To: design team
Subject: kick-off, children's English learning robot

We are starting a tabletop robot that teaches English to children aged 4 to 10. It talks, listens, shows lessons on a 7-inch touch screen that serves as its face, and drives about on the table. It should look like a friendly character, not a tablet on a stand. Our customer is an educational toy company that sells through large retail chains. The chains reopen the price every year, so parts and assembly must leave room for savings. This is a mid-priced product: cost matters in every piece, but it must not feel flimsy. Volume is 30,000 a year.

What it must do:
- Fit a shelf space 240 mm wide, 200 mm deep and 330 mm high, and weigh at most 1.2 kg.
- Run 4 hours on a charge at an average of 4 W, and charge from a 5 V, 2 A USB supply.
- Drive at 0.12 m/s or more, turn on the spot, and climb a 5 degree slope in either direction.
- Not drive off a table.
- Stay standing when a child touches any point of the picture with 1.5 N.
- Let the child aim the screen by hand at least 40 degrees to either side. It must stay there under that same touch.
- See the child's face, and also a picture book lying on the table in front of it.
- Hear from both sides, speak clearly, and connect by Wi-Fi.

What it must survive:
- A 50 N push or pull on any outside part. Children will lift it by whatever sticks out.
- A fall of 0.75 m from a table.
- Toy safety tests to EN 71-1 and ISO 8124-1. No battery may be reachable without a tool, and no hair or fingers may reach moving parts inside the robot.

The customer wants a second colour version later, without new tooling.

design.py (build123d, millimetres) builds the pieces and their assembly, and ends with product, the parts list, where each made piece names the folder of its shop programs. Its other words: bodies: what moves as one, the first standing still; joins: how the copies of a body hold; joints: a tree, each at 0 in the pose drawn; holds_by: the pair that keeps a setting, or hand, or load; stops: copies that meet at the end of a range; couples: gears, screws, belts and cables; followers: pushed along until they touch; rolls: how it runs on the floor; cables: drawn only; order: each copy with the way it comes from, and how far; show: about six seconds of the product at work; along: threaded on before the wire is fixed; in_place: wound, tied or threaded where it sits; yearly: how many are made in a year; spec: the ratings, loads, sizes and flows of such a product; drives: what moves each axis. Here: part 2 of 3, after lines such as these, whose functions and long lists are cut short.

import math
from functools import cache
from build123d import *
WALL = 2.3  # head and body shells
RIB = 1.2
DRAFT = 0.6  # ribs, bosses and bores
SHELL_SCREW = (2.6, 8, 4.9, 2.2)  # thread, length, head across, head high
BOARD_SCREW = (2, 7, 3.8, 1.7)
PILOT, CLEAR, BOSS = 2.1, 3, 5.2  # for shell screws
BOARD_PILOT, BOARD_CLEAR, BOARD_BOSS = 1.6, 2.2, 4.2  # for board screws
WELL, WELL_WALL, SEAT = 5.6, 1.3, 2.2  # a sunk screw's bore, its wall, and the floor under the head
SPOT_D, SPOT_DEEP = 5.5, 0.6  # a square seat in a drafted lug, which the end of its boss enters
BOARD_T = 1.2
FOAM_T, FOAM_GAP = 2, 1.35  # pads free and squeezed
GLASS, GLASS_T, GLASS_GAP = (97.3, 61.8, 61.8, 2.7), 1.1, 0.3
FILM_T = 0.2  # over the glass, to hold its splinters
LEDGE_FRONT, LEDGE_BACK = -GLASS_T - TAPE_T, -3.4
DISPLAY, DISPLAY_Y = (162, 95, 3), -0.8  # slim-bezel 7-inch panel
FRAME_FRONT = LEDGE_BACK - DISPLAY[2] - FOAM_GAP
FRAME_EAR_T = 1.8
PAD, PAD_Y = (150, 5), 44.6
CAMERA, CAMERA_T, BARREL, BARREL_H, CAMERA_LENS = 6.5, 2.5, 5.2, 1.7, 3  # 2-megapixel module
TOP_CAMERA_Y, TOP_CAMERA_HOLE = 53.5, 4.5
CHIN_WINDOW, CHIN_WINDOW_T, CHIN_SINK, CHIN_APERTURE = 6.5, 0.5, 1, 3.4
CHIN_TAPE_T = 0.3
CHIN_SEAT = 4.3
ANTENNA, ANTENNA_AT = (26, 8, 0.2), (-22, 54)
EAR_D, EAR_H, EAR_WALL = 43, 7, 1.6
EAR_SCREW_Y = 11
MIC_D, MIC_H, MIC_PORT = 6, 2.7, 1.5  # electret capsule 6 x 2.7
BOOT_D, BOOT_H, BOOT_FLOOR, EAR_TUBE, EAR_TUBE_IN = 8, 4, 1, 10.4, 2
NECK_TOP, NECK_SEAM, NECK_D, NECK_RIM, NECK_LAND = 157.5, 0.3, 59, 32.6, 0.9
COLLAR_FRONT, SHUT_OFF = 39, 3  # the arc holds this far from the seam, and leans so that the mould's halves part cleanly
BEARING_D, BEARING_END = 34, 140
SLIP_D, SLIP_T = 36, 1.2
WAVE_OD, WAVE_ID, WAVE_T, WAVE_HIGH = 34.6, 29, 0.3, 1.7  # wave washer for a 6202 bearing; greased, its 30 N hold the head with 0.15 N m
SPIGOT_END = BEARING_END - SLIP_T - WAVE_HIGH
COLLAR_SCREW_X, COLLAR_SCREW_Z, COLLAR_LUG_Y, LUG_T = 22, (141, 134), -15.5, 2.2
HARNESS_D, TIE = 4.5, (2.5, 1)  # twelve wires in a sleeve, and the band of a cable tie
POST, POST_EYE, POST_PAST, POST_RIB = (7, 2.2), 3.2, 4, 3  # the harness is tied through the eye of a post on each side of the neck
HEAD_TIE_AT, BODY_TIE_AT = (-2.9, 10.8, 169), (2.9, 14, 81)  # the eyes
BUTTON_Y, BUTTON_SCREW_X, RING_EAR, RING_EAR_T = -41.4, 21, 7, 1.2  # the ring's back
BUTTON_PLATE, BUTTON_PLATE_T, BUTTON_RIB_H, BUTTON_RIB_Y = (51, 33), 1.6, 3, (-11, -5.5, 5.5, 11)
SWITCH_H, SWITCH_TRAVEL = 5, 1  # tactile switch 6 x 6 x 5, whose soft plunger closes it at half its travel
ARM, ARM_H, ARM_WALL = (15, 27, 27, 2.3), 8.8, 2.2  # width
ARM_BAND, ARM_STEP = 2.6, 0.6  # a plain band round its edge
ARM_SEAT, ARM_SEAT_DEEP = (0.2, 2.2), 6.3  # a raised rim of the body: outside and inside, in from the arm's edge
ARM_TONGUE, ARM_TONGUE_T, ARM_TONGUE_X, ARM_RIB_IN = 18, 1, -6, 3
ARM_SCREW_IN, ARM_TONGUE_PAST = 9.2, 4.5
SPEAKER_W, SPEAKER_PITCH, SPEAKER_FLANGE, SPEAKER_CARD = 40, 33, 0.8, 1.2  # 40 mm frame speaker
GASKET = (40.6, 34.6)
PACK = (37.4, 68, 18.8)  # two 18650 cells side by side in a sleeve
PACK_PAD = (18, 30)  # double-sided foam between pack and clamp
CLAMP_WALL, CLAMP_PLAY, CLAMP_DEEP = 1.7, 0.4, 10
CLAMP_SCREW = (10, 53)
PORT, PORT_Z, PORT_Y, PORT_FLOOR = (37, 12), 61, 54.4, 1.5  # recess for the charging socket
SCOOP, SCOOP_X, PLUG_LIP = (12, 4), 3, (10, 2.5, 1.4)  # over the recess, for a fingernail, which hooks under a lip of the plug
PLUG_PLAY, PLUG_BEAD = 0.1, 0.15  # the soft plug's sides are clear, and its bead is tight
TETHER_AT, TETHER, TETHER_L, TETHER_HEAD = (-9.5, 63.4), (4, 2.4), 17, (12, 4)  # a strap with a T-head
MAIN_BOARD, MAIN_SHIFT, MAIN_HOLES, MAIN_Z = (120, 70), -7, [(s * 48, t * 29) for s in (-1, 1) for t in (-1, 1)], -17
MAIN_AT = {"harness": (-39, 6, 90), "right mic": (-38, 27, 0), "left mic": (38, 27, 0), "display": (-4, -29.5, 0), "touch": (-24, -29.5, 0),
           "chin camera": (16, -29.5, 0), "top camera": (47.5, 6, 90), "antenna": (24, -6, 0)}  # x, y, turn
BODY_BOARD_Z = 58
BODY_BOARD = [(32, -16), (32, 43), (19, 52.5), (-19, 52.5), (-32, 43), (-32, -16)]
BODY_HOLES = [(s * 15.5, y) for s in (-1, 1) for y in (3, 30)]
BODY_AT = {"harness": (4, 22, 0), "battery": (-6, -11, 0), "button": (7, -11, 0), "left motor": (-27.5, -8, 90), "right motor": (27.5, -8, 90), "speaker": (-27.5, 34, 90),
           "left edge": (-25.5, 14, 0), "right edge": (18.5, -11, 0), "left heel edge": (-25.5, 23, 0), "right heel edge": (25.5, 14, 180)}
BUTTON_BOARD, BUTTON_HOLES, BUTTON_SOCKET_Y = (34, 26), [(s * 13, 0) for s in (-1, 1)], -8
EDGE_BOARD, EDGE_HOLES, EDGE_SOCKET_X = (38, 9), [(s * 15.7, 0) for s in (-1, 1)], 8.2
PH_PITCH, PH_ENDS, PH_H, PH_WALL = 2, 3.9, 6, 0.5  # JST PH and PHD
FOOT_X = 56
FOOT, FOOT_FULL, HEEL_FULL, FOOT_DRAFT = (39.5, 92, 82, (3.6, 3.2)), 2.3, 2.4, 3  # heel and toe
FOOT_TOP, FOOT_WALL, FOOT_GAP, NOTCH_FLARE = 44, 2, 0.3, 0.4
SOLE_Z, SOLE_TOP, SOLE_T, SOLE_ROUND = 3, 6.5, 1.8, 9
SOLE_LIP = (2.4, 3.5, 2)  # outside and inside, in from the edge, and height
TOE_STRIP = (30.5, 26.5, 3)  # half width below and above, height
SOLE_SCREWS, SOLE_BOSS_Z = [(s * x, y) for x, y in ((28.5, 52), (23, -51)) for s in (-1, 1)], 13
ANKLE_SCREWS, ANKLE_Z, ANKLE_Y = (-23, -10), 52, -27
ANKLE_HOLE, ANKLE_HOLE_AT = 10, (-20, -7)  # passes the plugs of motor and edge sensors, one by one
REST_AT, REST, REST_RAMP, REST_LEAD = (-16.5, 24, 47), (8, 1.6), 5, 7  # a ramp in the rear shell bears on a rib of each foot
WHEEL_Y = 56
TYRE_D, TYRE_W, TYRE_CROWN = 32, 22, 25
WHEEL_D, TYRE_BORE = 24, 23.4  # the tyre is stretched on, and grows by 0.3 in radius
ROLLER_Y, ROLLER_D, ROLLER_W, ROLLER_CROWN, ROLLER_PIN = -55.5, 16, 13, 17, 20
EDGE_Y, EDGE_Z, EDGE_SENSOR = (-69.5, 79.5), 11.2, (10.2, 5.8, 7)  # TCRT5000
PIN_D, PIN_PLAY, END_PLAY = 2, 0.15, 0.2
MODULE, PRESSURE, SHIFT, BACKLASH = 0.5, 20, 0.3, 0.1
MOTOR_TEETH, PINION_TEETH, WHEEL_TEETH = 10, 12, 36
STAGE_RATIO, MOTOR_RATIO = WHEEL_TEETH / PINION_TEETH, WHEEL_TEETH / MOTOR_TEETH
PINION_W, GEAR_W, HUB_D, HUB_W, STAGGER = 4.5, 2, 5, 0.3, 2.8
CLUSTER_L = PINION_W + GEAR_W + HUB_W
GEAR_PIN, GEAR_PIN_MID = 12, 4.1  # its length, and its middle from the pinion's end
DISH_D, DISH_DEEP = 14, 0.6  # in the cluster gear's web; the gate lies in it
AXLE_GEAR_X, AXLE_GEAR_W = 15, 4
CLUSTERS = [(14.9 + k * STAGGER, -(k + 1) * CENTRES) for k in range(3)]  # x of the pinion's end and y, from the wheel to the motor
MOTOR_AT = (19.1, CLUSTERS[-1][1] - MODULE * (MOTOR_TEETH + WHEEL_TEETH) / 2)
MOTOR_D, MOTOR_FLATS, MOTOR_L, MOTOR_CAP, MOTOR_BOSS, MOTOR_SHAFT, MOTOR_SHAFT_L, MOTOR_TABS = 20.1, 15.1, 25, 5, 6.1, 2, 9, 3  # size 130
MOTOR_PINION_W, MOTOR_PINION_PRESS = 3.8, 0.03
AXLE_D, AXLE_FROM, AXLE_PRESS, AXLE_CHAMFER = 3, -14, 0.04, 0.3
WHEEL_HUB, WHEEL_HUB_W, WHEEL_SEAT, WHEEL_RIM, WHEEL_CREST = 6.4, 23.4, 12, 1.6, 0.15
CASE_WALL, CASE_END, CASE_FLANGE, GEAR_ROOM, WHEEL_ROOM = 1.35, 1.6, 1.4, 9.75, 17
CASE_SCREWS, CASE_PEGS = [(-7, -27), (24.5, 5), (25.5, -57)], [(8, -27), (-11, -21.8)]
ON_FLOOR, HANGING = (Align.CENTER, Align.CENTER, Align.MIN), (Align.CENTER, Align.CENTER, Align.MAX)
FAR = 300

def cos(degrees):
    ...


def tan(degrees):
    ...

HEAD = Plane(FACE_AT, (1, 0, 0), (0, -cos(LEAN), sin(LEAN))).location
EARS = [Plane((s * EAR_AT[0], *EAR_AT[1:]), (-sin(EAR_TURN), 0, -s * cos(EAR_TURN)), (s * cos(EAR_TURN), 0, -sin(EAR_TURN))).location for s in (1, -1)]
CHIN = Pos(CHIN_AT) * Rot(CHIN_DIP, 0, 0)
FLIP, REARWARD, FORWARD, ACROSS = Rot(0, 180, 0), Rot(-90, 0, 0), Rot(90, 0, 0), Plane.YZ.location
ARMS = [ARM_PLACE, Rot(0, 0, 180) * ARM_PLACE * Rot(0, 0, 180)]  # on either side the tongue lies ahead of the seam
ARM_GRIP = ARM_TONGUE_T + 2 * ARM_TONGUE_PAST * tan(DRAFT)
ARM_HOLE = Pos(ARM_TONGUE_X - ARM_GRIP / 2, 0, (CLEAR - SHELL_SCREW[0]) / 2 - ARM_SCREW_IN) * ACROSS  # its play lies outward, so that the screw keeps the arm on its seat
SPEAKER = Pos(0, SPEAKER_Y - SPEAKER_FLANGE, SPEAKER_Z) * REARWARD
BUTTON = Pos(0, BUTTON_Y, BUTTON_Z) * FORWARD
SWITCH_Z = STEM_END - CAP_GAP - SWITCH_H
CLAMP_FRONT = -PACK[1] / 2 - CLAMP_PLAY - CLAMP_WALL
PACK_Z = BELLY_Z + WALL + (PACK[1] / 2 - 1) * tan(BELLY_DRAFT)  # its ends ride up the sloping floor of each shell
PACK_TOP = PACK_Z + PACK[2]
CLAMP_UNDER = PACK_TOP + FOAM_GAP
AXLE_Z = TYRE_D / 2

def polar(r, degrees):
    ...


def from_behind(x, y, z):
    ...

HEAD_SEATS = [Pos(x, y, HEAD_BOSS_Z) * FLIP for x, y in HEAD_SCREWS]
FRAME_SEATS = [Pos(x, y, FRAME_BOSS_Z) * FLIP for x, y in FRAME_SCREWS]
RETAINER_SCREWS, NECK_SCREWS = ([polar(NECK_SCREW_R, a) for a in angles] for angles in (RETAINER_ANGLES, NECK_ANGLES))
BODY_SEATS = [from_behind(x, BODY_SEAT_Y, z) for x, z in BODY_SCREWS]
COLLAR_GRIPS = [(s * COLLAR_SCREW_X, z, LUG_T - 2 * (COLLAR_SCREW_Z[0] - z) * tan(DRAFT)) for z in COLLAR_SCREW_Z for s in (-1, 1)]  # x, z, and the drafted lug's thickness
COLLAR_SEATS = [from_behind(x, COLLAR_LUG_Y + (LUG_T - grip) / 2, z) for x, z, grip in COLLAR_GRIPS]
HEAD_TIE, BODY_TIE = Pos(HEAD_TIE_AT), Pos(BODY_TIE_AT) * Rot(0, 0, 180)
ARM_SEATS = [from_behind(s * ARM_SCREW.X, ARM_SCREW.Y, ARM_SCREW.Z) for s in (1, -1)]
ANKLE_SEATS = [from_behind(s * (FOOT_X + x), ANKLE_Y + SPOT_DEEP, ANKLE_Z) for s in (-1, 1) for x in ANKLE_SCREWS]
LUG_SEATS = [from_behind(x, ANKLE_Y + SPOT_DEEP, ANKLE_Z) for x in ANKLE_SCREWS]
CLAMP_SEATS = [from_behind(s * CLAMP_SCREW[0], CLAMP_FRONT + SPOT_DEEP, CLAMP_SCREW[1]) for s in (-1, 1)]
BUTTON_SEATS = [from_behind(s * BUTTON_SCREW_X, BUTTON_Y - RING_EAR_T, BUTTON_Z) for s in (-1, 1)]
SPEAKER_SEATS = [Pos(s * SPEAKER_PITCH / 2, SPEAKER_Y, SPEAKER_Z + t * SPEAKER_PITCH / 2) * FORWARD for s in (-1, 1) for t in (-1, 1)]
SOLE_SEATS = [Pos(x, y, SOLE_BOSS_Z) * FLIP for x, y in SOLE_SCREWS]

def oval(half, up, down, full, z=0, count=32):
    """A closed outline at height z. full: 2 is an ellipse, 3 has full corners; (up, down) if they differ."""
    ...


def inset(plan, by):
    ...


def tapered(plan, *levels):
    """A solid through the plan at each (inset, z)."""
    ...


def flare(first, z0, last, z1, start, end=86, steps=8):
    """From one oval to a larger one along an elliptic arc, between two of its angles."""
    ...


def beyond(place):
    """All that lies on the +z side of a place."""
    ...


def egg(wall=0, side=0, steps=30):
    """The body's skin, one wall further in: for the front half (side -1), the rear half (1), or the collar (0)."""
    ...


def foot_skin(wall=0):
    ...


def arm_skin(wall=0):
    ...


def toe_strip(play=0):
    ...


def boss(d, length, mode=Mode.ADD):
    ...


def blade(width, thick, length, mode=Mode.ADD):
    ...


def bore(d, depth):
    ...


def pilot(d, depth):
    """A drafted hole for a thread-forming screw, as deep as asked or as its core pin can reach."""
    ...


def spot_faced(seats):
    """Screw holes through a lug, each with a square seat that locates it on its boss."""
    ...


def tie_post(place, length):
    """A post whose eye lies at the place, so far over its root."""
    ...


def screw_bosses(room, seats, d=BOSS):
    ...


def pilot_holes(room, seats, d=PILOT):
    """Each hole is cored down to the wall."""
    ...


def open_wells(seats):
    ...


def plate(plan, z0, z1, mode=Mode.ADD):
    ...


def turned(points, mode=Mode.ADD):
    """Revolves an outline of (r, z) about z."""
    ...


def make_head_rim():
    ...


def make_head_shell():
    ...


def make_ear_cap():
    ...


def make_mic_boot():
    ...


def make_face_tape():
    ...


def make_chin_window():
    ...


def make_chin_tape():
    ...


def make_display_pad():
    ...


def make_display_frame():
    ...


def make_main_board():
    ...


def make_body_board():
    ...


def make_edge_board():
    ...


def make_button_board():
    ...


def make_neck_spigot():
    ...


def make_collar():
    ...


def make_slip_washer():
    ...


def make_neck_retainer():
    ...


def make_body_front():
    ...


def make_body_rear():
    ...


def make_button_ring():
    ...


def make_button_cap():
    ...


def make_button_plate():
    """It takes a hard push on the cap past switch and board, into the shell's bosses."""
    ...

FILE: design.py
def make_arm():
    tip = ARM_SCREW_IN + ARM_TONGUE_PAST
    with BuildPart() as arm:
        add(arm_skin())
        add(tapered(ARM, (0, 0), (0.1, ARM_BAND)))
        add(arm_skin(ARM_WALL), mode=Mode.SUBTRACT)
        with BuildPart(mode=Mode.PRIVATE) as fittings:  # a tongue between two ribs, which locate the arm in its seat
            with Locations(Pos(ARM_TONGUE_X, 0, -tip) * FLIP):
                blade(ARM_TONGUE_T, ARM_TONGUE, tip + ARM_H)
            with Locations(*(Pos(0, s * ARM_TONGUE / 2, -ARM_RIB_IN) * FLIP for s in (-1, 1))):
                blade(2 * ARM[0], ARM_TONGUE_T, ARM_RIB_IN + ARM_H)
            add(tapered(ARM, (ARM_SEAT[1] + 0.8, -tip), (ARM_SEAT[1] + 0.1, 0)) + arm_skin(ARM_WALL / 2).cut(beyond(FLIP)), mode=Mode.INTERSECT)
        add(fittings.part)
        with Locations(ARM_HOLE):
            Cylinder(CLEAR / 2, 4 * ARM_GRIP, mode=Mode.SUBTRACT)
    return arm.part


def make_battery_clamp():
    wide, long, top = PACK[0] + 2 * CLAMP_PLAY, PACK[1] + 2 * CLAMP_PLAY, CLAMP_UNDER + CLAMP_WALL
    (x, z), skirt = CLAMP_SCREW, CLAMP_UNDER - CLAMP_DEEP
    with BuildPart() as clamp:
        with BuildSketch(Plane.XY.offset(skirt)):
            RectangleRounded(wide + 2 * CLAMP_WALL + 0.3, long + 2 * CLAMP_WALL + 0.3, 2.5)
        extrude(amount=top - skirt, taper=DRAFT)
        with BuildSketch(Plane.XY.offset(skirt)):
            RectangleRounded(wide + 0.2, long + 0.2, 0.8)
        extrude(amount=CLAMP_DEEP, taper=DRAFT, mode=Mode.SUBTRACT)
        with Locations((0, CLAMP_FRONT + LUG_T / 2, z + 4.3)):  # lug for the front shell
            blade(2 * x + 14, LUG_T - 0.08, z + 4.3 - top)
        (post_x, front_post), (_, rear_post) = BODY_HOLES[2:]
        with GridLocations(2 * post_x, 0, 2, 1):
            with Locations((0, (CLAMP_FRONT + 1 + rear_post) / 2, z + 1)):
                blade(RIB, rear_post - CLAMP_FRONT - 1, z + 1 - top)
            with Locations((0, BODY_BOARD[0][1] + 3, BODY_BOARD_Z)):  # rests under the board's front edge
                boss(2.6, BODY_BOARD_Z - top)
        spot_faced(CLAMP_SEATS)
        with Locations(*((x, y, BODY_BOARD_Z) for x, y in BODY_HOLES)):
            boss(BOARD_BOSS, BODY_BOARD_Z - top)
            pilot(BOARD_PILOT, BODY_BOARD_Z - top)
        with Locations(BODY_TIE * Pos(0, (POST[1] / 2 + POST_RIB) / 2, -POST_PAST)):
            blade(RIB, POST[1] / 2 + POST_RIB, BODY_TIE_AT[2] - POST_PAST - top)
        tie_post(BODY_TIE, BODY_TIE_AT[2] - top)
        with Locations((0, -PACK[1] / 2 + 7, top)):  # the pack's plug passes here
            Box(14, 7, CLAMP_WALL, align=HANGING, mode=Mode.SUBTRACT)
    return clamp.part


def make_battery_pad():
    with BuildPart() as pad:
        with BuildSketch():
            RectangleRounded(*PACK_PAD, 2)
        extrude(amount=FOAM_T)
    return pad.part


def make_speaker_gasket():
    with BuildPart() as gasket:
        with BuildSketch():
            Circle(GASKET[0] / 2)
            Circle(GASKET[1] / 2, mode=Mode.SUBTRACT)
        extrude(amount=FOAM_T)
    return gasket.part


PORT_PLACE = from_behind(0, PORT_Y, PORT_Z)


def plug_lip():
    """The room under the plug's lip."""
    return Solid.make_box(*PLUG_LIP, Plane((SCOOP_X - PLUG_LIP[0] / 2, -PORT[1] / 2 - PLUG_BEAD, 0)))


def make_port_plug():
    x, y = TETHER_AT[0], PORT_Z - TETHER_AT[1]
    with BuildPart() as plug:
        for z, out in ((0, -PLUG_PLAY), (0.4, PLUG_BEAD), (1.2, PLUG_BEAD), (1.6, -PLUG_PLAY), (6, 0)):
            with BuildSketch(Plane.XY.offset(z)):
                RectangleRounded(PORT[0] + 2 * out, PORT[1] + 2 * out, 3 + out)
        loft(ruled=True)
        add(egg(-0.2, 1).moved(PORT_PLACE.inverse()), mode=Mode.INTERSECT)
        add(plug_lip(), mode=Mode.SUBTRACT)
        with BuildSketch(Plane.XZ.offset(-y)):  # the strap keeps it on the robot
            with Locations((x, 0)):
                Rectangle(TETHER[0], TETHER_L, align=(Align.CENTER, Align.MAX))
            with Locations((x, -TETHER_L - TETHER_HEAD[1] / 2)):
                RectangleRounded(*TETHER_HEAD, 1)
        extrude(amount=TETHER[1] / 2, both=True)
    return plug.part


# Feet


def make_right_foot():
    room, (inner, outer) = foot_skin(FOOT_WALL), ANKLE_SCREWS
    lug_x, lug_top = (inner + outer) / 2, ANKLE_Z + 4
    with BuildPart() as foot:
        add(foot_skin())
        with Locations((lug_x, ANKLE_Y + LUG_T / 2, lug_top)):  # ankle lug and its gusset, inside the body
            blade(outer - inner + 8, LUG_T - 0.08, lug_top - AXLE_Z * 2 + 2)
        with Locations((lug_x, ANKLE_Y + 6, ANKLE_Z - 3)):
            blade(RIB, 10, ANKLE_Z - AXLE_Z * 2)
        with Locations(REST_AT):
            blade(*REST, REST_AT[2] - AXLE_Z * 2)
        add(room, mode=Mode.SUBTRACT)
        add(toe_strip(0.15), mode=Mode.SUBTRACT)
        with BuildPart(mode=Mode.PRIVATE) as fittings:
            screw_bosses(room, SOLE_SEATS)
            with Locations(*(Pos(s * (ROLLER_W / 2 + 1.6), ROLLER_Y - 0.5, (ROLLER_D + PIN_D) / 2) * FLIP for s in (-1, 1))):  # ribs hold the roller's pin down
                blade(RIB, 8, FOOT_TOP - ROLLER_D / 2)
            with Locations(Pos(0, WHEEL_Y, AXLE_Z + WHEEL_ROOM + CASE_WALL + END_PLAY) * FLIP):  # backs the gear lid when the wheel takes a knock
                blade(WHEEL_HUB_W + 2 * CASE_END, RIB, FOOT_TOP - 2 * AXLE_Z)
            add(foot_skin(FOOT_WALL / 2), mode=Mode.INTERSECT)
        add(fittings.part)
        pilot_holes(room, SOLE_SEATS)
        spot_faced(LUG_SEATS)
        with Locations((*ANKLE_HOLE_AT, FOOT_TOP)):
            Cone(ANKLE_HOLE / 2, ANKLE_HOLE / 2 + 0.15, 12, align=HANGING, mode=Mode.SUBTRACT)
    return foot.part


def make_left_foot():
    with BuildPart() as foot:
        add(make_right_foot())
        mirror(about=Plane.YZ, mode=Mode.REPLACE)
    return foot.part


def make_sole():
    floor, (lip_out, lip_in, lip_h), strip_top = SOLE_Z + SOLE_T, SOLE_LIP, SOLE_TOP + TOE_STRIP[2]
    case_seat = AXLE_Z - CASE_FLANGE
    with BuildPart() as sole:
        add(flare(inset(FOOT, SOLE_ROUND), SOLE_Z, FOOT, SOLE_TOP, 15, 75, 6))
        plate(inset(FOOT, lip_out), SOLE_TOP, SOLE_TOP + lip_h)
        add(Solid.make_loft([oval(*inset(FOOT, 0.05), SOLE_TOP), oval(*inset(FOOT, 0.3), strip_top)]) & toe_strip())
        dish = ((SOLE_ROUND - 0.5, floor), (lip_in + 0.1, SOLE_TOP + 0.2), (lip_in - 0.1, strip_top + 1))
        add(Solid.make_loft([oval(*inset(FOOT, by), z) for by, z in dish], ruled=True), mode=Mode.SUBTRACT)
        with Locations(*((x, y, SOLE_BOSS_Z) for x, y in SOLE_SCREWS)):
            boss(WELL + 2 * WELL_WALL, SOLE_BOSS_Z - floor)
        open_wells(SOLE_SEATS)
        with Locations(*((x, WHEEL_Y + y, case_seat) for x, y in CASE_SCREWS)):
            boss(BOSS, case_seat - floor)
            pilot(PILOT, case_seat - floor)
        with Locations(*((x, edge + y, EDGE_Z) for edge in EDGE_Y for x, y in EDGE_HOLES)):
            boss(BOARD_BOSS, EDGE_Z - floor)
            pilot(BOARD_PILOT, EDGE_Z - floor)
        with Locations((0, ROLLER_Y, floor)):  # a cradle for the roller's pin
            Box(ROLLER_PIN + 0.4 + 2 * RIB, PIN_D + 2 * RIB + 0.4, (ROLLER_D + PIN_D) / 2 - floor, align=ON_FLOOR)
        with Locations((0, ROLLER_Y, (ROLLER_D - PIN_D) / 2)):
            Box(ROLLER_PIN + 0.4, PIN_D + 0.1, PIN_D, align=ON_FLOOR, mode=Mode.SUBTRACT)
        with Locations((0, ROLLER_Y, SOLE_Z)):
            Box(ROLLER_W + 2 * END_PLAY + 0.2, ROLLER_D + 1, ROLLER_D / 2, align=ON_FLOOR, mode=Mode.SUBTRACT)
        with BuildSketch(Plane.XY.offset(SOLE_Z)):
            with Locations((0, WHEEL_Y)):
                RectangleRounded(TYRE_W + 2, TYRE_D - 6, 2)
            with Locations(*((0, edge) for edge in EDGE_Y)):
                Rectangle(EDGE_SENSOR[0] + 0.4, EDGE_SENSOR[1] + 0.4)
        extrude(amount=SOLE_T, mode=Mode.SUBTRACT)
    return sole.part


def drum(x0, x1, y, r, flats=FAR, draft=DRAFT):
    """Half a drum along x that rises from the gearbox's parting, with drafted ends."""
    with BuildPart() as half:
        with BuildSketch():
            with Locations(((x0 + x1) / 2, y)):
                Rectangle(x1 - x0, 2 * r + 2)
        extrude(amount=min(r + 1, flats), taper=draft)
        with Locations(Pos(0, y) * Rot(0, 90, 0)):
            Cylinder(r, FAR, mode=Mode.INTERSECT)
    return half.part


def gearbox_rooms():
    """x from, x to, y, radius, and height if it has flats: for wheel, gears, pinion and motor."""
    (motor_x, motor_y), play = MOTOR_AT, END_PLAY + 0.05
    return [(-WHEEL_HUB_W / 2 - play, WHEEL_HUB_W / 2 + play, 0, WHEEL_ROOM),
            (CLUSTERS[0][0] - play, AXLE_GEAR_X + AXLE_GEAR_W + 0.5, 0, GEAR_ROOM),
            *((x - play, x + CLUSTER_L + play + 0.05, y, GEAR_ROOM) for x, y in CLUSTERS),
            (CLUSTERS[-1][0] - play, motor_x + MOTOR_SHAFT_L + 0.5, motor_y, 4),
            (motor_x - MOTOR_L - 0.2, motor_x + 0.1, motor_y, MOTOR_D / 2 + 0.1, MOTOR_FLATS / 2 + 0.05)]


@cache
def gearbox_outside():
    """The outer form of either half, above the parting."""
    with BuildPart() as outside:
        with BuildSketch():  # flange, with ears for two of the screws
            with Locations((5, CASE_SCREWS[0][1])):
                RectangleRounded(38, 23, 2)
            for (x, y), root in zip(CASE_SCREWS[1:], ((17, 3), (MOTOR_AT[0] + 1, MOTOR_AT[1] - 2))):
                SlotCenterPoint(((x + root[0]) / 2, (y + root[1]) / 2), (x, y), 7)
        extrude(amount=CASE_FLANGE)
        for x0, x1, y, r, *flats in gearbox_rooms():  # the motor's end wall leans further, for its window
            add(drum(x0 - CASE_END, x1 + CASE_END, y, r + CASE_WALL, *(f + CASE_WALL for f in flats), draft=SHUT_OFF if flats else DRAFT))
        with Locations(*((x + GEAR_PIN_MID, y) for x, y in CLUSTERS)):  # housings for the ends of pins and axle
            Box(GEAR_PIN + 2 * RIB, PIN_D + 2 * RIB + 0.4, PIN_D / 2 + CASE_WALL, align=ON_FLOOR)
        with Locations((AXLE_FROM + 1, 0)):
            Box(3, AXLE_D + 2 * CASE_WALL, AXLE_D / 2 + CASE_WALL, align=ON_FLOOR)
    return outside.part


def gearbox_half():
    motor_x, motor_y = MOTOR_AT
    with BuildPart() as half:
        add(gearbox_outside())
        add([drum(*room) for room in gearbox_rooms()], mode=Mode.SUBTRACT)
        with Locations(*(Pos(x + GEAR_PIN_MID, y) * ACROSS for x, y in CLUSTERS)):
            Cylinder(PIN_D / 2, GEAR_PIN + 0.3, mode=Mode.SUBTRACT)
        with Locations(ACROSS):
            Cylinder((AXLE_D + PIN_PLAY) / 2, 2 * AXLE_GEAR_X + 2, mode=Mode.SUBTRACT)
        with Locations(Pos(motor_x, motor_y) * ACROSS):
            Cylinder(MOTOR_BOSS / 2 + 0.05, 2 * MOTOR_TABS, mode=Mode.SUBTRACT)
        with Locations((motor_x - MOTOR_L, motor_y)):  # window for the motor's rear bearing and terminals
            Box(2 * MOTOR_TABS, MOTOR_D - 4, MOTOR_BOSS + 0.2, mode=Mode.SUBTRACT)
        with Locations(*CASE_SCREWS):
            Cylinder(CLEAR / 2, 2 * CASE_FLANGE, mode=Mode.SUBTRACT)
    return half.part


def make_gear_lid():
    with BuildPart() as lid:
        add(gearbox_half())
        with Locations(*CASE_PEGS):
            Cylinder(PIN_D / 2 + 0.05, 2 * CASE_FLANGE, mode=Mode.SUBTRACT)
    return lid.part


def make_gear_case():
    with BuildPart() as case:
        add(gearbox_half().mirror(Plane.XY))
        split(bisect_by=Plane.XY.offset(-GEAR_ROOM - CASE_WALL - 0.02))  # opens the wheel's well
        with Locations(*CASE_PEGS):
            Cylinder(PIN_D / 2, CASE_FLANGE + 0.4, align=ON_FLOOR)
        chamfer(case.edges().group_by(Axis.Z)[-1], 0.3)
    return case.part


def gear_outline(teeth, shift, turn=0):
    """Involute spur teeth; with turn = 0.5 a gap lies on +x in place of a tooth."""
    pitch = MODULE * teeth / 2
    base, tip, root = pitch * cos(PRESSURE), pitch + MODULE * (1 + shift), pitch - MODULE * (1.25 - shift)
    involute = lambda r: math.degrees(math.tan(a := math.acos(min(base / r, 1))) - a)
    thick = MODULE * (math.pi / 2 + 2 * shift * tan(PRESSURE)) - BACKLASH / 2
    half = lambda r: math.degrees(thick / 2 / pitch) + involute(pitch) - involute(r)
    start, edges = max(base, root), []
    for k in range(teeth):
        at = lambda r, s, step=0: Vector(*polar(r, (k + turn + step) * 360 / teeth + s * half(r)))
        flank = (start, (start + tip) / 2, tip)
        edges += [Edge.make_three_point_arc(*(at(r, s) for r in flank)) for s in (-1, 1)]
        edges += [Edge.make_line(at(root, s), at(base, s)) for s in (-1, 1) if base > root]
        edges += [Edge.make_line(at(tip, -1), at(tip, 1)), Edge.make_line(at(root, 1), at(root, -1, 1))]
    return Face(Wire(edges))


def make_motor_pinion():
    with BuildPart() as pinion:
        extrude(gear_outline(MOTOR_TEETH, SHIFT), MOTOR_PINION_W, dir=(0, 0, 1))
        Cylinder((MOTOR_SHAFT - MOTOR_PINION_PRESS) / 2, MOTOR_PINION_W, align=ON_FLOOR, mode=Mode.SUBTRACT)
        Cone(MOTOR_SHAFT / 2 + 0.15, MOTOR_SHAFT / 2 - 0.05, 0.4, align=ON_FLOOR, mode=Mode.SUBTRACT)
    return pinion.part


def make_cluster_gear():
    with BuildPart() as cluster:
        extrude(gear_outline(PINION_TEETH, SHIFT), PINION_W, dir=(0, 0, 1))
        extrude(gear_outline(WHEEL_TEETH, -SHIFT, 0.5).moved(Pos(0, 0, PINION_W)), GEAR_W, dir=(0, 0, 1))
        with Locations((0, 0, CLUSTER_L - HUB_W)):
            Cone(DISH_D / 2 - DISH_DEEP, DISH_D / 2, DISH_DEEP, align=HANGING, mode=Mode.SUBTRACT)
        with Locations((0, 0, CLUSTER_L)):
            Cylinder(HUB_D / 2, HUB_W + DISH_DEEP, align=HANGING)
            bore(PIN_D + PIN_PLAY, CLUSTER_L)
    return cluster.part


def make_axle_gear():
    with BuildPart() as gear:
        extrude(gear_outline(WHEEL_TEETH, -SHIFT, 0.5), AXLE_GEAR_W, dir=(0, 0, 1))
        Cylinder((AXLE_D - AXLE_PRESS) / 2, AXLE_GEAR_W, align=ON_FLOOR, mode=Mode.SUBTRACT)
        hub, rim = WHEEL_HUB / 2, DISH_D / 2 - 0.5  # cored out to a web between them
        turned([(hub, 0), (rim, 0), (rim - 0.3, AXLE_GEAR_W - GEAR_W), (hub + 0.3, AXLE_GEAR_W - GEAR_W)], Mode.SUBTRACT)
    return gear.part


AXLE_TO = AXLE_GEAR_X + AXLE_GEAR_W
AXLE_KNURLS = [(-WHEEL_SEAT / 2, WHEEL_SEAT / 2), (AXLE_GEAR_X, AXLE_TO - AXLE_CHAMFER)]


def make_axle():
    with BuildPart() as axle:
        with Locations((0, 0, AXLE_FROM)):
            Cylinder(AXLE_D / 2, AXLE_TO - AXLE_FROM, align=ON_FLOOR)
        chamfer(axle.edges().filter_by(GeomType.CIRCLE), AXLE_CHAMFER)
    return axle.part


def spoked(outside, hub, hub_w, wide, rim, web):
    """Both sides of the section of a wheel with a central web: from the rim's inside in to the hub, and back out."""
    side = [(outside - rim, wide / 2), (outside - rim - wide / 2 * tan(1), web / 2), (hub + hub_w / 2 * tan(1), web / 2), (hub, hub_w / 2)]
    return side, [(r, -z) for r, z in side[::-1]]


def make_wheel():
    r, hole = WHEEL_D / 2, (AXLE_D - AXLE_PRESS) / 2
    upper, lower = spoked(r, WHEEL_HUB / 2, WHEEL_HUB_W, TYRE_W, WHEEL_RIM, WHEEL_RIM + 0.4)
    lead_in = [(hole + 0.25, WHEEL_HUB_W / 2), (hole + 0.1, WHEEL_SEAT / 2 + 0.3), (hole, WHEEL_SEAT / 2)]
    with BuildPart() as wheel:
        turned([(r + WHEEL_CREST, 0), (r, TYRE_W / 2), *upper, *lead_in, *((x, -z) for x, z in lead_in[::-1]), *lower, (r, -TYRE_W / 2)])
    return wheel.part


def crown(r, wide, curve):
    """Radius at the edge of a crowned tread."""
    return r - curve + math.sqrt(curve**2 - wide**2 / 4)


def make_tyre():
    r, half = TYRE_D / 2, TYRE_W / 2
    edge = crown(r, TYRE_W, TYRE_CROWN)
    with BuildPart() as tyre:
        with BuildSketch(Plane.XZ):
            with BuildLine():
                ThreePointArc((edge, -half), (r, 0), (edge, half))
                Polyline((edge, half), (TYRE_BORE / 2, half), (TYRE_BORE / 2, -half), (edge, -half))
            make_face()
        revolve(axis=Axis.Z)
    return tyre.part


def make_roller():
    r, half, hole = ROLLER_D / 2, ROLLER_W / 2, (PIN_D + PIN_PLAY) / 2
    edge = crown(r, ROLLER_W - 0.6, ROLLER_CROWN)
    upper, lower = spoked(edge, hole + 1, ROLLER_W, ROLLER_W - 0.6, RIB, 1.6)
    with BuildPart() as roller:
        with BuildSketch(Plane.XZ):
            with BuildLine():
                ThreePointArc((edge, 0.3 - half), (r, 0), (edge, half - 0.3))
                Polyline((edge, half - 0.3), *upper, (hole, half), (hole, -half), *lower, (edge, 0.3 - half))
            make_face()
        revolve(axis=Axis.Z)
    return roller.part


# Bought parts


def tapping_screw(d, length, head, high):
    """Pan head with a cross recess; the head bears on z = 0."""
    with BuildPart() as screw:
        turned([(0, high), (head / 3, high), (head / 2, high * 0.55), (head / 2, 0), (d / 2, 0), (d / 2, 0.8 * d - length), (d / 10, -length), (0, -length)])
        with Locations(Pos(0, 0, high), Pos(0, 0, high) * Rot(0, 0, 90)):
            Box(d, d / 5, high / 2, align=HANGING, mode=Mode.SUBTRACT)
    return screw.part


def make_shell_screw():
    return tapping_screw(*SHELL_SCREW)


def make_board_screw():
    return tapping_screw(*BOARD_SCREW)


def dowel(length):
    with BuildPart() as pin:
        Cylinder(PIN_D / 2, length, align=ON_FLOOR)
        chamfer(pin.edges().filter_by(GeomType.CIRCLE), 0.2)
    return pin.part


def make_gear_pin():
    return dowel(GEAR_PIN)


def make_roller_pin():
    return dowel(ROLLER_PIN)


def make_face_glass():
    """One clear pane; the black tape behind it frames screen and camera."""
    with BuildPart() as glass:
        plate(GLASS, 0, GLASS_T)
    return glass.part


def make_face_film():
    """Covers the whole front of the glass."""
    with BuildPart() as film:
        plate(GLASS, 0, FILM_T)
    return film.part


def make_display():
    with BuildPart() as display:
        with BuildSketch():
            RectangleRounded(*DISPLAY[:2], 1)
        extrude(amount=-DISPLAY[2])
    return display.part


def make_camera():
    """The shoulder of its body lies on z = 0; it looks along +z."""
    with BuildPart() as camera:
        Box(CAMERA, CAMERA, CAMERA_T, align=HANGING)
        Cylinder(BARREL / 2, BARREL_H, align=ON_FLOOR)
        with Locations((0, 0, BARREL_H)):
            Cone(CAMERA_LENS / 4, CAMERA_LENS / 2, 0.6, align=HANGING, mode=Mode.SUBTRACT)
    return camera.part


def make_antenna():
    with BuildPart() as antenna:
        Box(*ANTENNA, align=HANGING)
    return antenna.part


MIC_PADS = [(-1.1, 0, -0.2), (1.1, 0, -0.2)]


def make_microphone():
    with BuildPart() as capsule:
        Cylinder(MIC_D / 2, MIC_H, align=ON_FLOOR)
        fillet(capsule.edges().group_by(Axis.Z)[-1], 0.25)
        with Locations(*MIC_PADS):
            Cylinder(0.65, 0.2, align=ON_FLOOR)
    return capsule.part


def make_battery_pack():
    with BuildPart() as pack:
        with BuildSketch(Plane.XZ):
            with Locations((0, PACK[2] / 2)):
                SlotOverall(PACK[0], PACK[2])
        extrude(amount=PACK[1] / 2, both=True)
        fillet(pack.edges().group_by(Axis.Y)[0] + pack.edges().group_by(Axis.Y)[-1], 1)
    return pack.part


def make_wave_washer():
    wave = (WAVE_HIGH - WAVE_T) / 2
    rims = [Edge.make_spline([(*polar(d / 2, a), wave + wave * cos(3 * a)) for a in range(0, 360, 10)], periodic=True) for d in (WAVE_ID, WAVE_OD)]
    with BuildPart() as washer:
        extrude(Face.make_surface_from_curves(*rims), amount=WAVE_T, dir=(0, 0, 1))
    return washer.part


TIED = (2.9, -(POST[1] + HARNESS_D) / 2 - 0.2)  # the harness, from the eye of its post


def make_harness_tie():
    """Through the eye, and drawn tight round the post's side and the harness; its tail is cut off."""
    (wide, thick), (cx, cy), r = TIE, TIED, HARNESS_D / 2 + 0.1
    x, y = (size / 2 + (POST_PAST + wide / 2) * tan(DRAFT) for size in POST)
    with BuildPart() as tie:
        with BuildSketch():
            with BuildLine():
                Polyline((cx - r, cy), (thick, y), (x, y), (cx + r, cy))
                ThreePointArc((cx + r, cy), (cx, cy - r), (cx - r, cy))
            held = make_face()
            offset(amount=thick)
            add(held, mode=Mode.SUBTRACT)
        extrude(amount=wide / 2, both=True)
        with Locations((cx, y + thick / 2)):
            Box(4.5, 3.5, 4.5, align=(Align.CENTER, Align.MIN, Align.CENTER))
    return tie.part


def make_edge_sensor():
    """An infrared diode and a phototransistor in one housing, which hangs from z = 0."""  # its leads are left off
    with BuildPart() as sensor:
        Box(*EDGE_SENSOR, align=HANGING)
        with Locations(*(Pos(s * 2.2, 0, -EDGE_SENSOR[2]) * FLIP for s in (-1, 1))):
            bore(3, 0.8)
    return sensor.part


MOTOR_TAB_X = MOTOR_D * 0.33


def make_motor():
    """Size 130: the can's front lies on z = 0."""
    with BuildPart() as motor:
        for less, top, length in ((0, 0, MOTOR_L - MOTOR_CAP), (1, MOTOR_CAP - MOTOR_L, MOTOR_CAP)):
            with BuildSketch(Plane.XY.offset(top)):
                Circle((MOTOR_D - less) / 2)
                Rectangle(MOTOR_D + 1, MOTOR_FLATS - less, mode=Mode.INTERSECT)
            extrude(amount=-length)
        fillet(motor.faces().sort_by(Axis.Z)[-1].edges(), 0.9)
        Cylinder(MOTOR_BOSS / 2, 1.6, align=ON_FLOOR)
        Cylinder(MOTOR_SHAFT / 2 + 0.02, 5.2, mode=Mode.SUBTRACT)
        with Locations((0, 0, -MOTOR_L)):
            Cylinder(MOTOR_BOSS / 2, MOTOR_TABS / 2, align=HANGING)
            with GridLocations(2 * MOTOR_TAB_X, 0, 2, 1):
                Box(0.4, 2, MOTOR_TABS, align=HANGING)
    return motor.part


def make_motor_shaft():  # its knurl and the rotor are left off
    with BuildPart() as shaft:
        with Locations((0, 0, MOTOR_SHAFT_L)):
            Cylinder(MOTOR_SHAFT / 2, MOTOR_SHAFT_L + 2.5, align=HANGING)
        chamfer(shaft.edges().group_by(Axis.Z)[-1], 0.2)
    return shaft.part


def make_motor_capacitor():
    """A ceramic disc whose leads span the motor's terminals."""
    with BuildPart() as capacitor:
        Cylinder(0.25, 2 * MOTOR_TAB_X - 0.4, rotation=(0, 90, 0))
        with Locations((0, 0, -0.5)):
            Cylinder(2, 1.8)
    return capacitor.part


SPEAKER_CUT, SPEAKER_HOLE, SPEAKER_TRAY, SPEAKER_MAGNET, SPEAKER_MAGNET_T, SPEAKER_POLE, SPEAKER_PLATE = 37, 3.2, 8, 30, 6, 14, 2
SPEAKER_TAGS = [(s * 3, -SPEAKER_CUT / 2 + 0.8, -SPEAKER_TRAY - 1.25) for s in (-1, 1)]

def make_speaker_frame():
    a, b, t = SPEAKER_CUT / 2 - 1.5, SPEAKER_CUT / 2 - 2, SPEAKER_FLANGE
    with BuildPart() as frame:
        turned([(0, -SPEAKER_TRAY), (b, -SPEAKER_TRAY), (a + 0.9, 0), (a + 0.9, t), (a, t), (b - 0.9, t - SPEAKER_TRAY), (0, t - SPEAKER_TRAY)])
        with PolarLocations((a + b) / 2, 4):
            with Locations((0, 0, -SPEAKER_TRAY * 0.48)):
                Box(12, SPEAKER_CUT * 0.42, SPEAKER_TRAY / 2, mode=Mode.SUBTRACT)
        with BuildSketch():
            RectangleRounded(SPEAKER_W, SPEAKER_W, SPEAKER_HOLE)
            Circle(a, mode=Mode.SUBTRACT)
            with GridLocations(SPEAKER_PITCH, SPEAKER_PITCH, 2, 2):
                Circle(SPEAKER_HOLE / 2, mode=Mode.SUBTRACT)
        extrude(amount=t)
        with Locations((0, 0, -SPEAKER_TRAY), (0, 0, -SPEAKER_TRAY - SPEAKER_PLATE - SPEAKER_MAGNET_T)):
            Cylinder(SPEAKER_MAGNET / 2 - 1, SPEAKER_PLATE, align=HANGING)
        with Locations((0, 0, -SPEAKER_TRAY)):
            Cylinder(SPEAKER_POLE / 2 - 2, 2 * SPEAKER_PLATE + SPEAKER_MAGNET_T, align=HANGING)
    return frame.part


def make_speaker_magnet():
    with BuildPart() as magnet:
        with Locations((0, 0, -SPEAKER_TRAY - SPEAKER_PLATE)):
            Cylinder(SPEAKER_MAGNET / 2, SPEAKER_MAGNET_T, align=HANGING)
            bore(SPEAKER_POLE, SPEAKER_MAGNET_T)
        chamfer(magnet.edges().filter_by(GeomType.CIRCLE), 0.5)
    return magnet.part


def make_speaker_cone():
    a, c, low, roll = SPEAKER_CUT / 2 - 1.5, SPEAKER_POLE / 2 - 1.4, 2.5 - SPEAKER_TRAY, 3.2
    under, over = SPEAKER_FLANGE, SPEAKER_FLANGE + 0.4
    with BuildPart() as cone:
        with BuildSketch(Plane.XZ):
            with BuildLine():
                for z in (under, over):
                    Line((a + 1.5, z), (a - 0.5, z))
                    ThreePointArc((a - 0.5, z), (a - 0.5 - roll / 2, z + 0.35 * roll), (a - 0.5 - roll, z))
                    Line((a - 0.5 - roll, z), (c, low + z))
                    ThreePointArc((c, low + z), (c / 2, low + z + 0.26 * c), (0, low + z + 0.35 * c))
                Line((a + 1.5, under), (a + 1.5, over))
                Line((0, low + 0.35 * c + under), (0, low + 0.35 * c + over))
            make_face()
        revolve(axis=Axis.Z)
        with BuildSketch(Plane.XY.offset(under)):
            Circle(SPEAKER_W / 2 - 0.5)
            Circle(a + 0.5, mode=Mode.SUBTRACT)
        extrude(amount=SPEAKER_CARD)
    return cone.part


def make_speaker_terminals():
    inner = SPEAKER_MAGNET / 2 - 0.9
    with BuildPart() as terminals:
        with Locations((0, -inner, -SPEAKER_TRAY)):
            Box(10, 2.8, 1, align=(Align.CENTER, Align.MAX, Align.MAX))
        for x, y, z in SPEAKER_TAGS:
            with Locations((x, -inner, z)):
                Box(2.4, -y - inner, 0.5, align=(Align.CENTER, Align.MAX, Align.CENTER))
    return terminals.part


SWITCH_W, SWITCH_BODY_H, SWITCH_KNOB = 6, 3.5, 3.5


def make_switch_body():
    with BuildPart() as body:
        Box(SWITCH_W, SWITCH_W, SWITCH_BODY_H, align=ON_FLOOR)
        with Locations((0, 0, SWITCH_BODY_H)):
            bore(SWITCH_KNOB + 0.2, 0.8 + SWITCH_TRAVEL)
        with GridLocations(SWITCH_W + 1.5, 4.5, 2, 2):
            Box(1.5, 0.7, 0.3, align=ON_FLOOR)
    return body.part


def make_switch_button():
    with BuildPart() as button:
        with Locations((0, 0, SWITCH_H)):
            Cylinder(SWITCH_KNOB / 2, SWITCH_H - SWITCH_BODY_H + 0.8, align=HANGING)
        chamfer(button.edges().group_by(Axis.Z)[-1], 0.15)
    return button.part


PLUG_TOP, PLUG_GRIP = 8, 0.05


def connector_size(poles, rows):
    return (poles // rows - 1) * PH_PITCH + PH_ENDS, 4 + rows / 2


def socket(poles, rows=1):
    """An upright JST PH or PHD header, with the slot that keys its plug."""  # its pins are left off
    long, wide = connector_size(poles, rows)
    with BuildPart() as header:
        Box(long, wide, PH_H, align=ON_FLOOR)
        with Locations((0, 0, PH_H)):
            Box(long - 2 * PH_WALL, wide - 2 * PH_WALL, PH_H - 1.5, align=HANGING, mode=Mode.SUBTRACT)
            with Locations((0, wide / 2)):
                Box(long - PH_ENDS, 2 * PH_WALL, PH_H - 1.5, align=HANGING, mode=Mode.SUBTRACT)
    return header.part


def plug(poles, rows=1):
    long, wide = connector_size(poles, rows)
    with BuildPart() as housing:
        with Locations((0, 0, PLUG_TOP)):
            Box(long, wide, 1, align=HANGING)
            Box(long - 2 * PH_WALL + PLUG_GRIP, wide - 2 * PH_WALL + PLUG_GRIP, PLUG_TOP - 1.5, align=HANGING)
            with Locations((0, (wide - PH_WALL) / 2)):
                Box(long - PH_ENDS - 0.2, PH_WALL, PLUG_TOP - 2, align=HANGING)
    return housing.part


# Places

FEET = [Pos(s * FOOT_X, 0) for s in (-1, 1)]
GEARBOXES = [foot * Pos(0, WHEEL_Y, AXLE_Z) for foot in FEET]
MOTORS = [box * Pos(MOTOR_AT) * ACROSS for box in GEARBOXES]
ROLLER_PLACES = [foot * Pos(0, ROLLER_Y, ROLLER_D / 2) * ACROSS for foot in FEET]
EDGE_PLACES = [foot * Pos(0, y, EDGE_Z) * Rot(0, 0, turn) for y, turns in zip(EDGE_Y, ((0, 0), (0, 180))) for foot, turn in zip(FEET, turns)]  # toes, then heels with their sockets inward
MAIN_PLACE = HEAD * Pos(0, 0, MAIN_Z) * FLIP
BODY_PLACE = Pos(0, 0, BODY_BOARD_Z)
SWITCH_PLACE = BUTTON * Pos(0, 0, SWITCH_Z)
BUTTON_PLACE = SWITCH_PLACE * Pos(0, 0, -BOARD_T)
CAMERAS = [HEAD * Pos(0, TOP_CAMERA_Y, LEDGE_BACK), HEAD * CHIN * Pos(0, 0, -CHIN_SEAT)]
BOOTS = [HEAD * ear * Pos(0, 0, EAR_H - EAR_WALL) for ear in EARS]
MICS = [boot * Pos(0, 0, -BOOT_FLOOR - MIC_H) for boot in BOOTS]


def on_board(board, x, y, turn):
    return board * Pos(x, y, BOARD_T) * Rot(0, 0, turn)


SOCKETS = {name: on_board(BODY_PLACE, *at) for name, at in BODY_AT.items()}
SOCKETS |= {"head harness": on_board(MAIN_PLACE, *MAIN_AT["harness"]), "button board": BUTTON_PLACE * Pos(0, BUTTON_SOCKET_Y) * FLIP}
SOCKETS |= {name: on_board(MAIN_PLACE, *MAIN_AT[name]) for name in ("right mic", "left mic")}
SOCKETS |= {name: on_board(place, EDGE_SOCKET_X, 0, 0) for name, place in zip(("left toe", "right toe", "left heel", "right heel"), EDGE_PLACES)}
TWO_POLE, THREE_POLE = ("left motor", "right motor", "speaker", "right mic", "left mic"), ("left edge", "right edge", "left heel edge", "right heel edge", "left toe", "right toe", "left heel", "right heel")
FOUR_POLE, HARNESS = ("button", "button board"), ("harness", "head harness")


def screwed(seats, under_head, frame=Location()):
    return [frame * seat * Pos(0, 0, under_head) for seat in seats]


if __name__ == "__main__":
    shell_screw, board_screw, gear_pin, roller_pin, tie = make_shell_screw(), make_board_screw(), make_gear_pin(), make_roller_pin(), make_harness_tie()
    ear_cap, mic_boot, microphone, camera, display_pad, arm = make_ear_cap(), make_mic_boot(), make_microphone(), make_camera(), make_display_pad(), make_arm()
    sole, gear_case, gear_lid, roller, wheel, tyre, axle = make_sole(), make_gear_case(), make_gear_lid(), make_roller(), make_wheel(), make_tyre(), make_axle()
    motor, motor_shaft, capacitor = make_motor(), make_motor_shaft(), make_motor_capacitor()
    motor_pinion, cluster_gear, axle_gear = make_motor_pinion(), make_cluster_gear(), make_axle_gear()
    edge_board, edge_sensor = make_edge_board(), make_edge_sensor()
    sockets, plugs = ({poles: shape(poles, 2 if poles > 5 else 1) for poles in (2, 3, 4, 5, 12)} for shape in (socket, plug))
    assembly = Compound(children=[
        Location() * make_body_front(),  # Body front-1
        Location() * make_body_rear(),  # Body rear-1
        *[place * shell_screw for place in screwed(BODY_SEATS, SEAT)],  # Body screw
        *[place * arm for place in ARMS],  # Arm
        *[place * shell_screw for place in screwed(ARM_SEATS, ARM_GRIP)],  # Arm screw
        BUTTON * make_button_ring(),  # Button ring-1
        BUTTON * make_button_cap(),  # Button cap-1
        BUTTON * make_button_plate(),  # Button plate-1
        *[place * shell_screw for place in screwed(BUTTON_SEATS, RING_EAR_T + BUTTON_PLATE_T)],  # Button screw
        BUTTON_PLACE * make_button_board(),  # Button board-1
        SWITCH_PLACE * make_switch_body(),  # Switch body-1
        SWITCH_PLACE * make_switch_button(),  # Switch button-1
        *[BUTTON_PLACE * Pos(x, y) * FLIP * board_screw for x, y in BUTTON_HOLES],  # Button board screw
        Pos(0, 0, PACK_Z) * make_battery_pack(),  # Battery pack-1
        Pos(0, 0, PACK_TOP) * make_battery_pad(),  # Battery pad-1
        Location() * make_battery_clamp(),  # Battery clamp-1
        *[place * shell_screw for place in screwed(CLAMP_SEATS, LUG_T - SPOT_DEEP)],  # Clamp screw
        BODY_PLACE * make_body_board(),  # Body board-1
        *[on_board(BODY_PLACE, x, y, 0) * board_screw for x, y in BODY_HOLES],  # Body board screw
        SPEAKER * make_speaker_frame(),  # Speaker frame-1
        SPEAKER * make_speaker_magnet(),  # Speaker magnet-1
        SPEAKER * make_speaker_cone(),  # Speaker cone-1
        SPEAKER * make_speaker_terminals(),  # Speaker terminals-1
        SPEAKER * Pos(0, 0, SPEAKER_FLANGE + SPEAKER_CARD) * make_speaker_gasket(),  # Speaker gasket-1
        *[place * shell_screw for place in screwed(SPEAKER_SEATS, SPEAKER_FLANGE)],  # Speaker screw
        PORT_PLACE * make_port_plug(),  # Port plug-1
        Location() * make_collar(),  # Collar-1
        *[seat * Pos(0, 0, grip) * shell_screw for seat, (_, _, grip) in zip(COLLAR_SEATS, COLLAR_GRIPS)],  # Collar screw
        Pos(0, 0, BEARING_END - SLIP_T) * make_slip_washer(),  # Slip washer-1
        Pos(0, 0, SPIGOT_END) * make_wave_washer(),  # Wave washer-1
        Pos(0, 0, SPIGOT_END) * make_neck_retainer(),  # Neck retainer-1
        *[Pos(x, y, SPIGOT_END - SEAT) * FLIP * shell_screw for x, y in RETAINER_SCREWS],  # Retainer screw
        Location() * make_neck_spigot(),  # Neck spigot-1
        *[Pos(x, y, NECK_TOP + WALL) * shell_screw for x, y in NECK_SCREWS],  # Neck screw
        *[place * tie for place in (HEAD_TIE, BODY_TIE)],  # Harness tie
        HEAD * make_head_shell(),  # Head shell-1
        HEAD * make_head_rim(),  # Head rim-1
        *[place * shell_screw for place in screwed(HEAD_SEATS, SEAT, HEAD)],  # Head screw
        *[HEAD * ear * ear_cap for ear in EARS],  # Ear cap
        *[HEAD * ear * Pos(0, EAR_SCREW_Y, -WALL) * FLIP * board_screw for ear in EARS],  # Ear screw
        *[place * mic_boot for place in BOOTS],  # Mic boot
        *[place * microphone for place in MICS],  # Microphone
        HEAD * Pos(0, 0, LEDGE_FRONT) * make_face_tape(),  # Face tape-1
        HEAD * Pos(0, 0, -GLASS_T) * make_face_glass(),  # Face glass-1
        HEAD * make_face_film(),  # Face film-1
        HEAD * Pos(0, DISPLAY_Y, LEDGE_BACK) * make_display(),  # Display-1
        *[place * camera for place in CAMERAS],  # Camera
        HEAD * CHIN * Pos(0, 0, -CHIN_SINK) * make_chin_tape(),  # Chin tape-1
        HEAD * CHIN * Pos(0, 0, CHIN_TAPE_T - CHIN_SINK) * make_chin_window(),  # Chin window-1
        HEAD * Pos(*ANTENNA_AT, LEDGE_BACK) * make_antenna(),  # Antenna-1
        *[HEAD * Pos(0, DISPLAY_Y + s * PAD_Y, FRAME_FRONT) * display_pad for s in (-1, 1)],  # Display pad
        HEAD * make_display_frame(),  # Display frame-1
        *[place * shell_screw for place in screwed(FRAME_SEATS, FRAME_EAR_T, HEAD)],  # Frame screw
        MAIN_PLACE * make_main_board(),  # Main board-1
        *[on_board(MAIN_PLACE, x, y, 0) * board_screw for x, y in MAIN_HOLES],  # Main board screw
        *[SOCKETS[name] * sockets[2] for name in TWO_POLE],  # Lead socket
        *[SOCKETS[name] * plugs[2] for name in TWO_POLE],  # Lead plug
        SOCKETS["battery"] * sockets[5],  # Pack socket-1
        SOCKETS["battery"] * plugs[5],  # Pack plug-1
        *[SOCKETS[name] * sockets[4] for name in FOUR_POLE],  # Key socket
        *[SOCKETS[name] * plugs[4] for name in FOUR_POLE],  # Key plug
        *[SOCKETS[name] * sockets[12] for name in HARNESS],  # Harness socket
        *[SOCKETS[name] * plugs[12] for name in HARNESS],  # Harness plug
        *[SOCKETS[name] * sockets[3] for name in THREE_POLE],  # Edge socket
        *[SOCKETS[name] * plugs[3] for name in THREE_POLE],  # Edge plug
        FEET[0] * make_left_foot(),  # Left foot-1
        FEET[1] * make_right_foot(),  # Right foot-1
        *[place * shell_screw for place in screwed(ANKLE_SEATS, LUG_T - SPOT_DEEP)],  # Ankle screw
        *[foot * sole for foot in FEET],  # Sole
        *[place * shell_screw for foot in FEET for place in screwed(SOLE_SEATS, SEAT, foot)],  # Sole screw
        *[place * roller for place in ROLLER_PLACES],  # Roller
        *[place * Pos(0, 0, -ROLLER_PIN / 2) * roller_pin for place in ROLLER_PLACES],  # Roller pin
        *[place * edge_board for place in EDGE_PLACES],  # Edge board
        *[place * edge_sensor for place in EDGE_PLACES],  # Edge sensor
        *[on_board(place, x, y, 0) * board_screw for place in EDGE_PLACES for x, y in EDGE_HOLES],  # Edge board screw
        *[box * gear_case for box in GEARBOXES],  # Gear case
        *[box * gear_lid for box in GEARBOXES],  # Gear lid
        *[box * Pos(x, y, CASE_FLANGE) * shell_screw for box in GEARBOXES for x, y in CASE_SCREWS],  # Case screw
        *[place * motor for place in MOTORS],  # Motor
        *[place * motor_shaft for place in MOTORS],  # Motor shaft
        *[place * Pos(0, 0, 0.4 - MOTOR_L - MOTOR_TABS) * capacitor for place in MOTORS],  # Motor capacitor
        *[place * Pos(0, 0, MOTOR_SHAFT_L - MOTOR_PINION_W) * motor_pinion for place in MOTORS],  # Motor pinion
        *[box * Pos(x, y) * ACROSS * cluster_gear for box in GEARBOXES for x, y in CLUSTERS],  # Cluster gear
        *[box * Pos(x + GEAR_PIN_MID - GEAR_PIN / 2, y) * ACROSS * gear_pin for box in GEARBOXES for x, y in CLUSTERS],  # Gear pin
        *[box * Pos(AXLE_GEAR_X, 0) * ACROSS * axle_gear for box in GEARBOXES],  # Axle gear
        *[box * ACROSS * axle for box in GEARBOXES],  # Axle
        *[box * ACROSS * wheel for box in GEARBOXES],  # Wheel
        *[box * ACROSS * tyre for box in GEARBOXES],  # Tyre
    ])


# The product

BLUE, WHITE, BLACK, NATURAL = "#a6cde8 plastic", "#f6f7f9 plastic", "black plastic", "#ece8dc plastic"
SIDES = ("left", "right")
X, Y, Z = [1, 0, 0], [0, 1, 0], [0, 0, 1]
GEARING = MOTOR_RATIO * STAGE_RATIO ** len(CLUSTERS)
MOTOR_RATED, MOTOR_STALL, MOTOR_RPM, GEAR_EFFICIENCY = 0.0007, 0.0037, 9500, 0.66  # N m; rpm under the rated load, behind bridge and fuse


def made(name, material, finish):
    return {name: {"folder": name.lower().replace(" ", "_"), "material": material, "finish": finish}}


def bought(name, sold_as, material, finish, grams, **more):
    return {name: {"bought": sold_as, "material": material, "finish": finish, "grams": grams, **more}}


def copies(name, last, first=1):
    return [f"{name}-{k}" for k in range(first, last + 1)]


def at(place, *point):
    return [round(v, 3) for v in (place * Pos(*point or (0, 0, 0))).position]


def out_of(place, sign=1):
    return [round(sign * v, 5) for v in place.z_axis.direction]


def against(way):
    return [-v for v in way]


def put(names, way, travel):
    return {"put": names if isinstance(names, list) else [names], "from": way, "travel": travel}


def cable(d, colour, *points):
    """Each point is (body, place); the cable runs smoothly through them."""
    places = [Vector(place) for _, place in points]
    steps = [(b - a).normalized() for a, b in zip(places, places[1:])]
    ways = [steps[0], *(a + b for a, b in zip(steps, steps[1:])), steps[-1]]
    return {"d": d, "finish": f"{colour} plastic", "through": [[body, [round(v, 2) for v in p], [round(v, 3) for v in way.normalized()]] for (body, _), p, way in zip(points, places, ways)]}


def leads(body, d, terminals, leave, route, socket_name, colours=("red", "black"), twist=()):
    """Wires from their terminals, side by side along a route, down into a plug. At a twist they lie over one another."""
    plug_place, wires = SOCKETS[socket_name], []
    for k, (terminal, colour) in enumerate(zip(terminals, colours)):
        off = k - (len(colours) - 1) / 2
        beside = plug_place.x_axis.direction * off * (d + 0.1)
        over = [Vector(p) + Vector(0, 0, off * PH_PITCH) for p in twist]
        way = [terminal, Vector(terminal) + Vector(leave), *over, *(Vector(p) + beside for p in route), *(at(plug_place, off * PH_PITCH, 0, PLUG_TOP + up) for up in (3, 0))]
        wires.append(cable(d, colour, *((body, p) for p in way)))
    return wires


def in_head(*points):
    return [at(HEAD, *p) for p in points]


def flat_cable(socket_name, *points):
    """From a part in the head into its latch on the main board."""
    latch = on_board(MAIN_PLACE, *MAIN_AT[socket_name])
    return cable(0.3, "#c8862a", *(("head", p) for p in [*in_head(*points), at(latch, 0, -8, 1), at(latch, 0, -3, 1)]))


def through_ankle(k, ahead):
    """Up through the hole in a foot, so far ahead of its middle."""
    return [at(FEET[k], (2 * k - 1) * ANKLE_HOLE_AT[0], ANKLE_HOLE_AT[1] - ahead, z) for z in (35, 46, 62)]


def motor_leads(k):
    inside = [(-19, 4, 22)] if k else [(-15, 7, 24), (-4, 4, 30), (11, -1, 31)]
    route = [*(at(FEET[k], *p) for p in inside), *through_ankle(k, -2), ((2 * k - 1) * 33, -6, 72)]
    return leads("frame", 1.1, [at(MOTORS[k], t * MOTOR_TAB_X, 0, -MOTOR_L - MOTOR_TABS) for t in (1, -1)], (-3, 0, 0), route, f"{SIDES[k]} motor")


def edge_leads(k):
    s, toe = 2 * k - 1, SOCKETS[f"{SIDES[k]} toe"]
    inside = [(3, -63, 24), (0, -50, 24), (-s * 8, -32, 22), (-s * 18, -15, 26)]
    route = [*(at(FEET[k], *p) for p in inside), *through_ankle(k, 2), *([(33, -11, 76), (24, -12, 80)] if k else [(-36, -4, 76), (-30, 8, 79)])]
    return leads("frame", 0.8, [at(toe, t * PH_PITCH, 0, PLUG_TOP) for t in (-1, 0, 1)], (0, 1, 2), route, f"{SIDES[k]} edge", ("red", "yellow", "black"))


def heel_leads(k):
    """Past the wheel on the foot's inner side, and in the left foot over the gears."""
    s, heel = 2 * k - 1, SOCKETS[f"{SIDES[k]} heel"]
    inside = [(-s * 14, 79, 28), (-s * 20, 68, 31), (-s * 20, 35, 31), (-s * 20, 0, 32)]
    route = [*(at(FEET[k], *p) for p in inside), *through_ankle(k, -4), *([(34, 6, 74)] if k else [(-37, 8, 72), (-33, 18, 75)])]
    return leads("frame", 0.8, [at(heel, t * PH_PITCH, 0, PLUG_TOP) for t in (-1, 0, 1)], (0, 0, 3), route, f"{SIDES[k]} heel edge", ("red", "yellow", "black"))


def mic_leads(k):
    """Each has a service loop, so that the face can lie beside the shell while it is plugged in."""
    s = 1 - 2 * k
    loop = [(74, -16, -42), (62, -38, -38), (40, -38, -34), (30, -20, -34), (48, -6, -36), (68, 12, -36), (62, 34, -36), (46, 32, -36)]
    return leads("head", 0.8, [at(MICS[k], *pad) for pad in MIC_PADS], out_of(MICS[k], -9), in_head(*((s * x, y, z) for x, y, z in loop)), f"{SIDES[1 - k]} mic")


def foot_steps(k):
    side, n, down = SIDES[k], k + 1, against(Z)
    ends = (("toe", n), ("heel", n + 2))  # and the number of the edge board there
    gears = range(3 * k + 1, 3 * k + 4)
    return [
        {"group": f"{side} wheel", "steps": [{"put": [f"Wheel-{n}"]}, put(f"Tyre-{n}", X, 25), put(f"Axle-{n}", X, 30), put(f"Axle gear-{n}", X, 6)]},
        *({"group": f"gear {g}", "steps": [{"put": [f"Cluster gear-{g}"]}, put(f"Gear pin-{g}", X, 12)]} for g in gears),
        {"group": f"{side} motor", "steps": [{"put": [f"Motor-{n}", f"Motor shaft-{n}"]}, put(f"Motor pinion-{n}", X, 6), put(f"Motor capacitor-{n}", against(X), 5)]},
        {"group": f"{side} roller", "steps": [{"put": [f"Roller-{n}"]}, put(f"Roller pin-{n}", X, 20)]},
        *({"group": f"{side} {end} board", "steps": [{"put": [f"Edge board-{b}"]}, put(f"Edge sensor-{b}", down, 10), put(f"Edge socket-{b + 4}", Z, 10)]} for end, b in ends),
        # Wheel, gears and motor are laid in the case one by one, and greased
        {"group": f"{side} train", "steps": [{"put": [f"@{side} wheel"]}, *(put(f"@gear {g}", X, 15) for g in gears), put(f"@{side} motor", against(X), 15)]},
        {"group": f"{side} foot", "steps": [
            {"put": [f"Sole-{n}"]}, put(f"Gear case-{n}", Z, 20), put(f"@{side} train", Z, 25),
            put(f"Gear lid-{n}", Z, 25), put(copies("Case screw", 3 * n, 3 * k + 1), Z, 25), put(f"@{side} roller", Z, 20),
            *(step for end, b in ends for step in (
                put(f"@{side} {end} board", Z, 15), put(copies("Edge board screw", 2 * b, 2 * b - 1), Z, 15), put(f"Edge plug-{b + 4}", Z, 10))),
            put(f"{side.capitalize()} foot-1", Z, 40), put(copies("Sole screw", 4 * n, 4 * k + 1), down, 15)]},
    ]


FACEWARD, BACKWARD = out_of(HEAD), out_of(HEAD, -1)
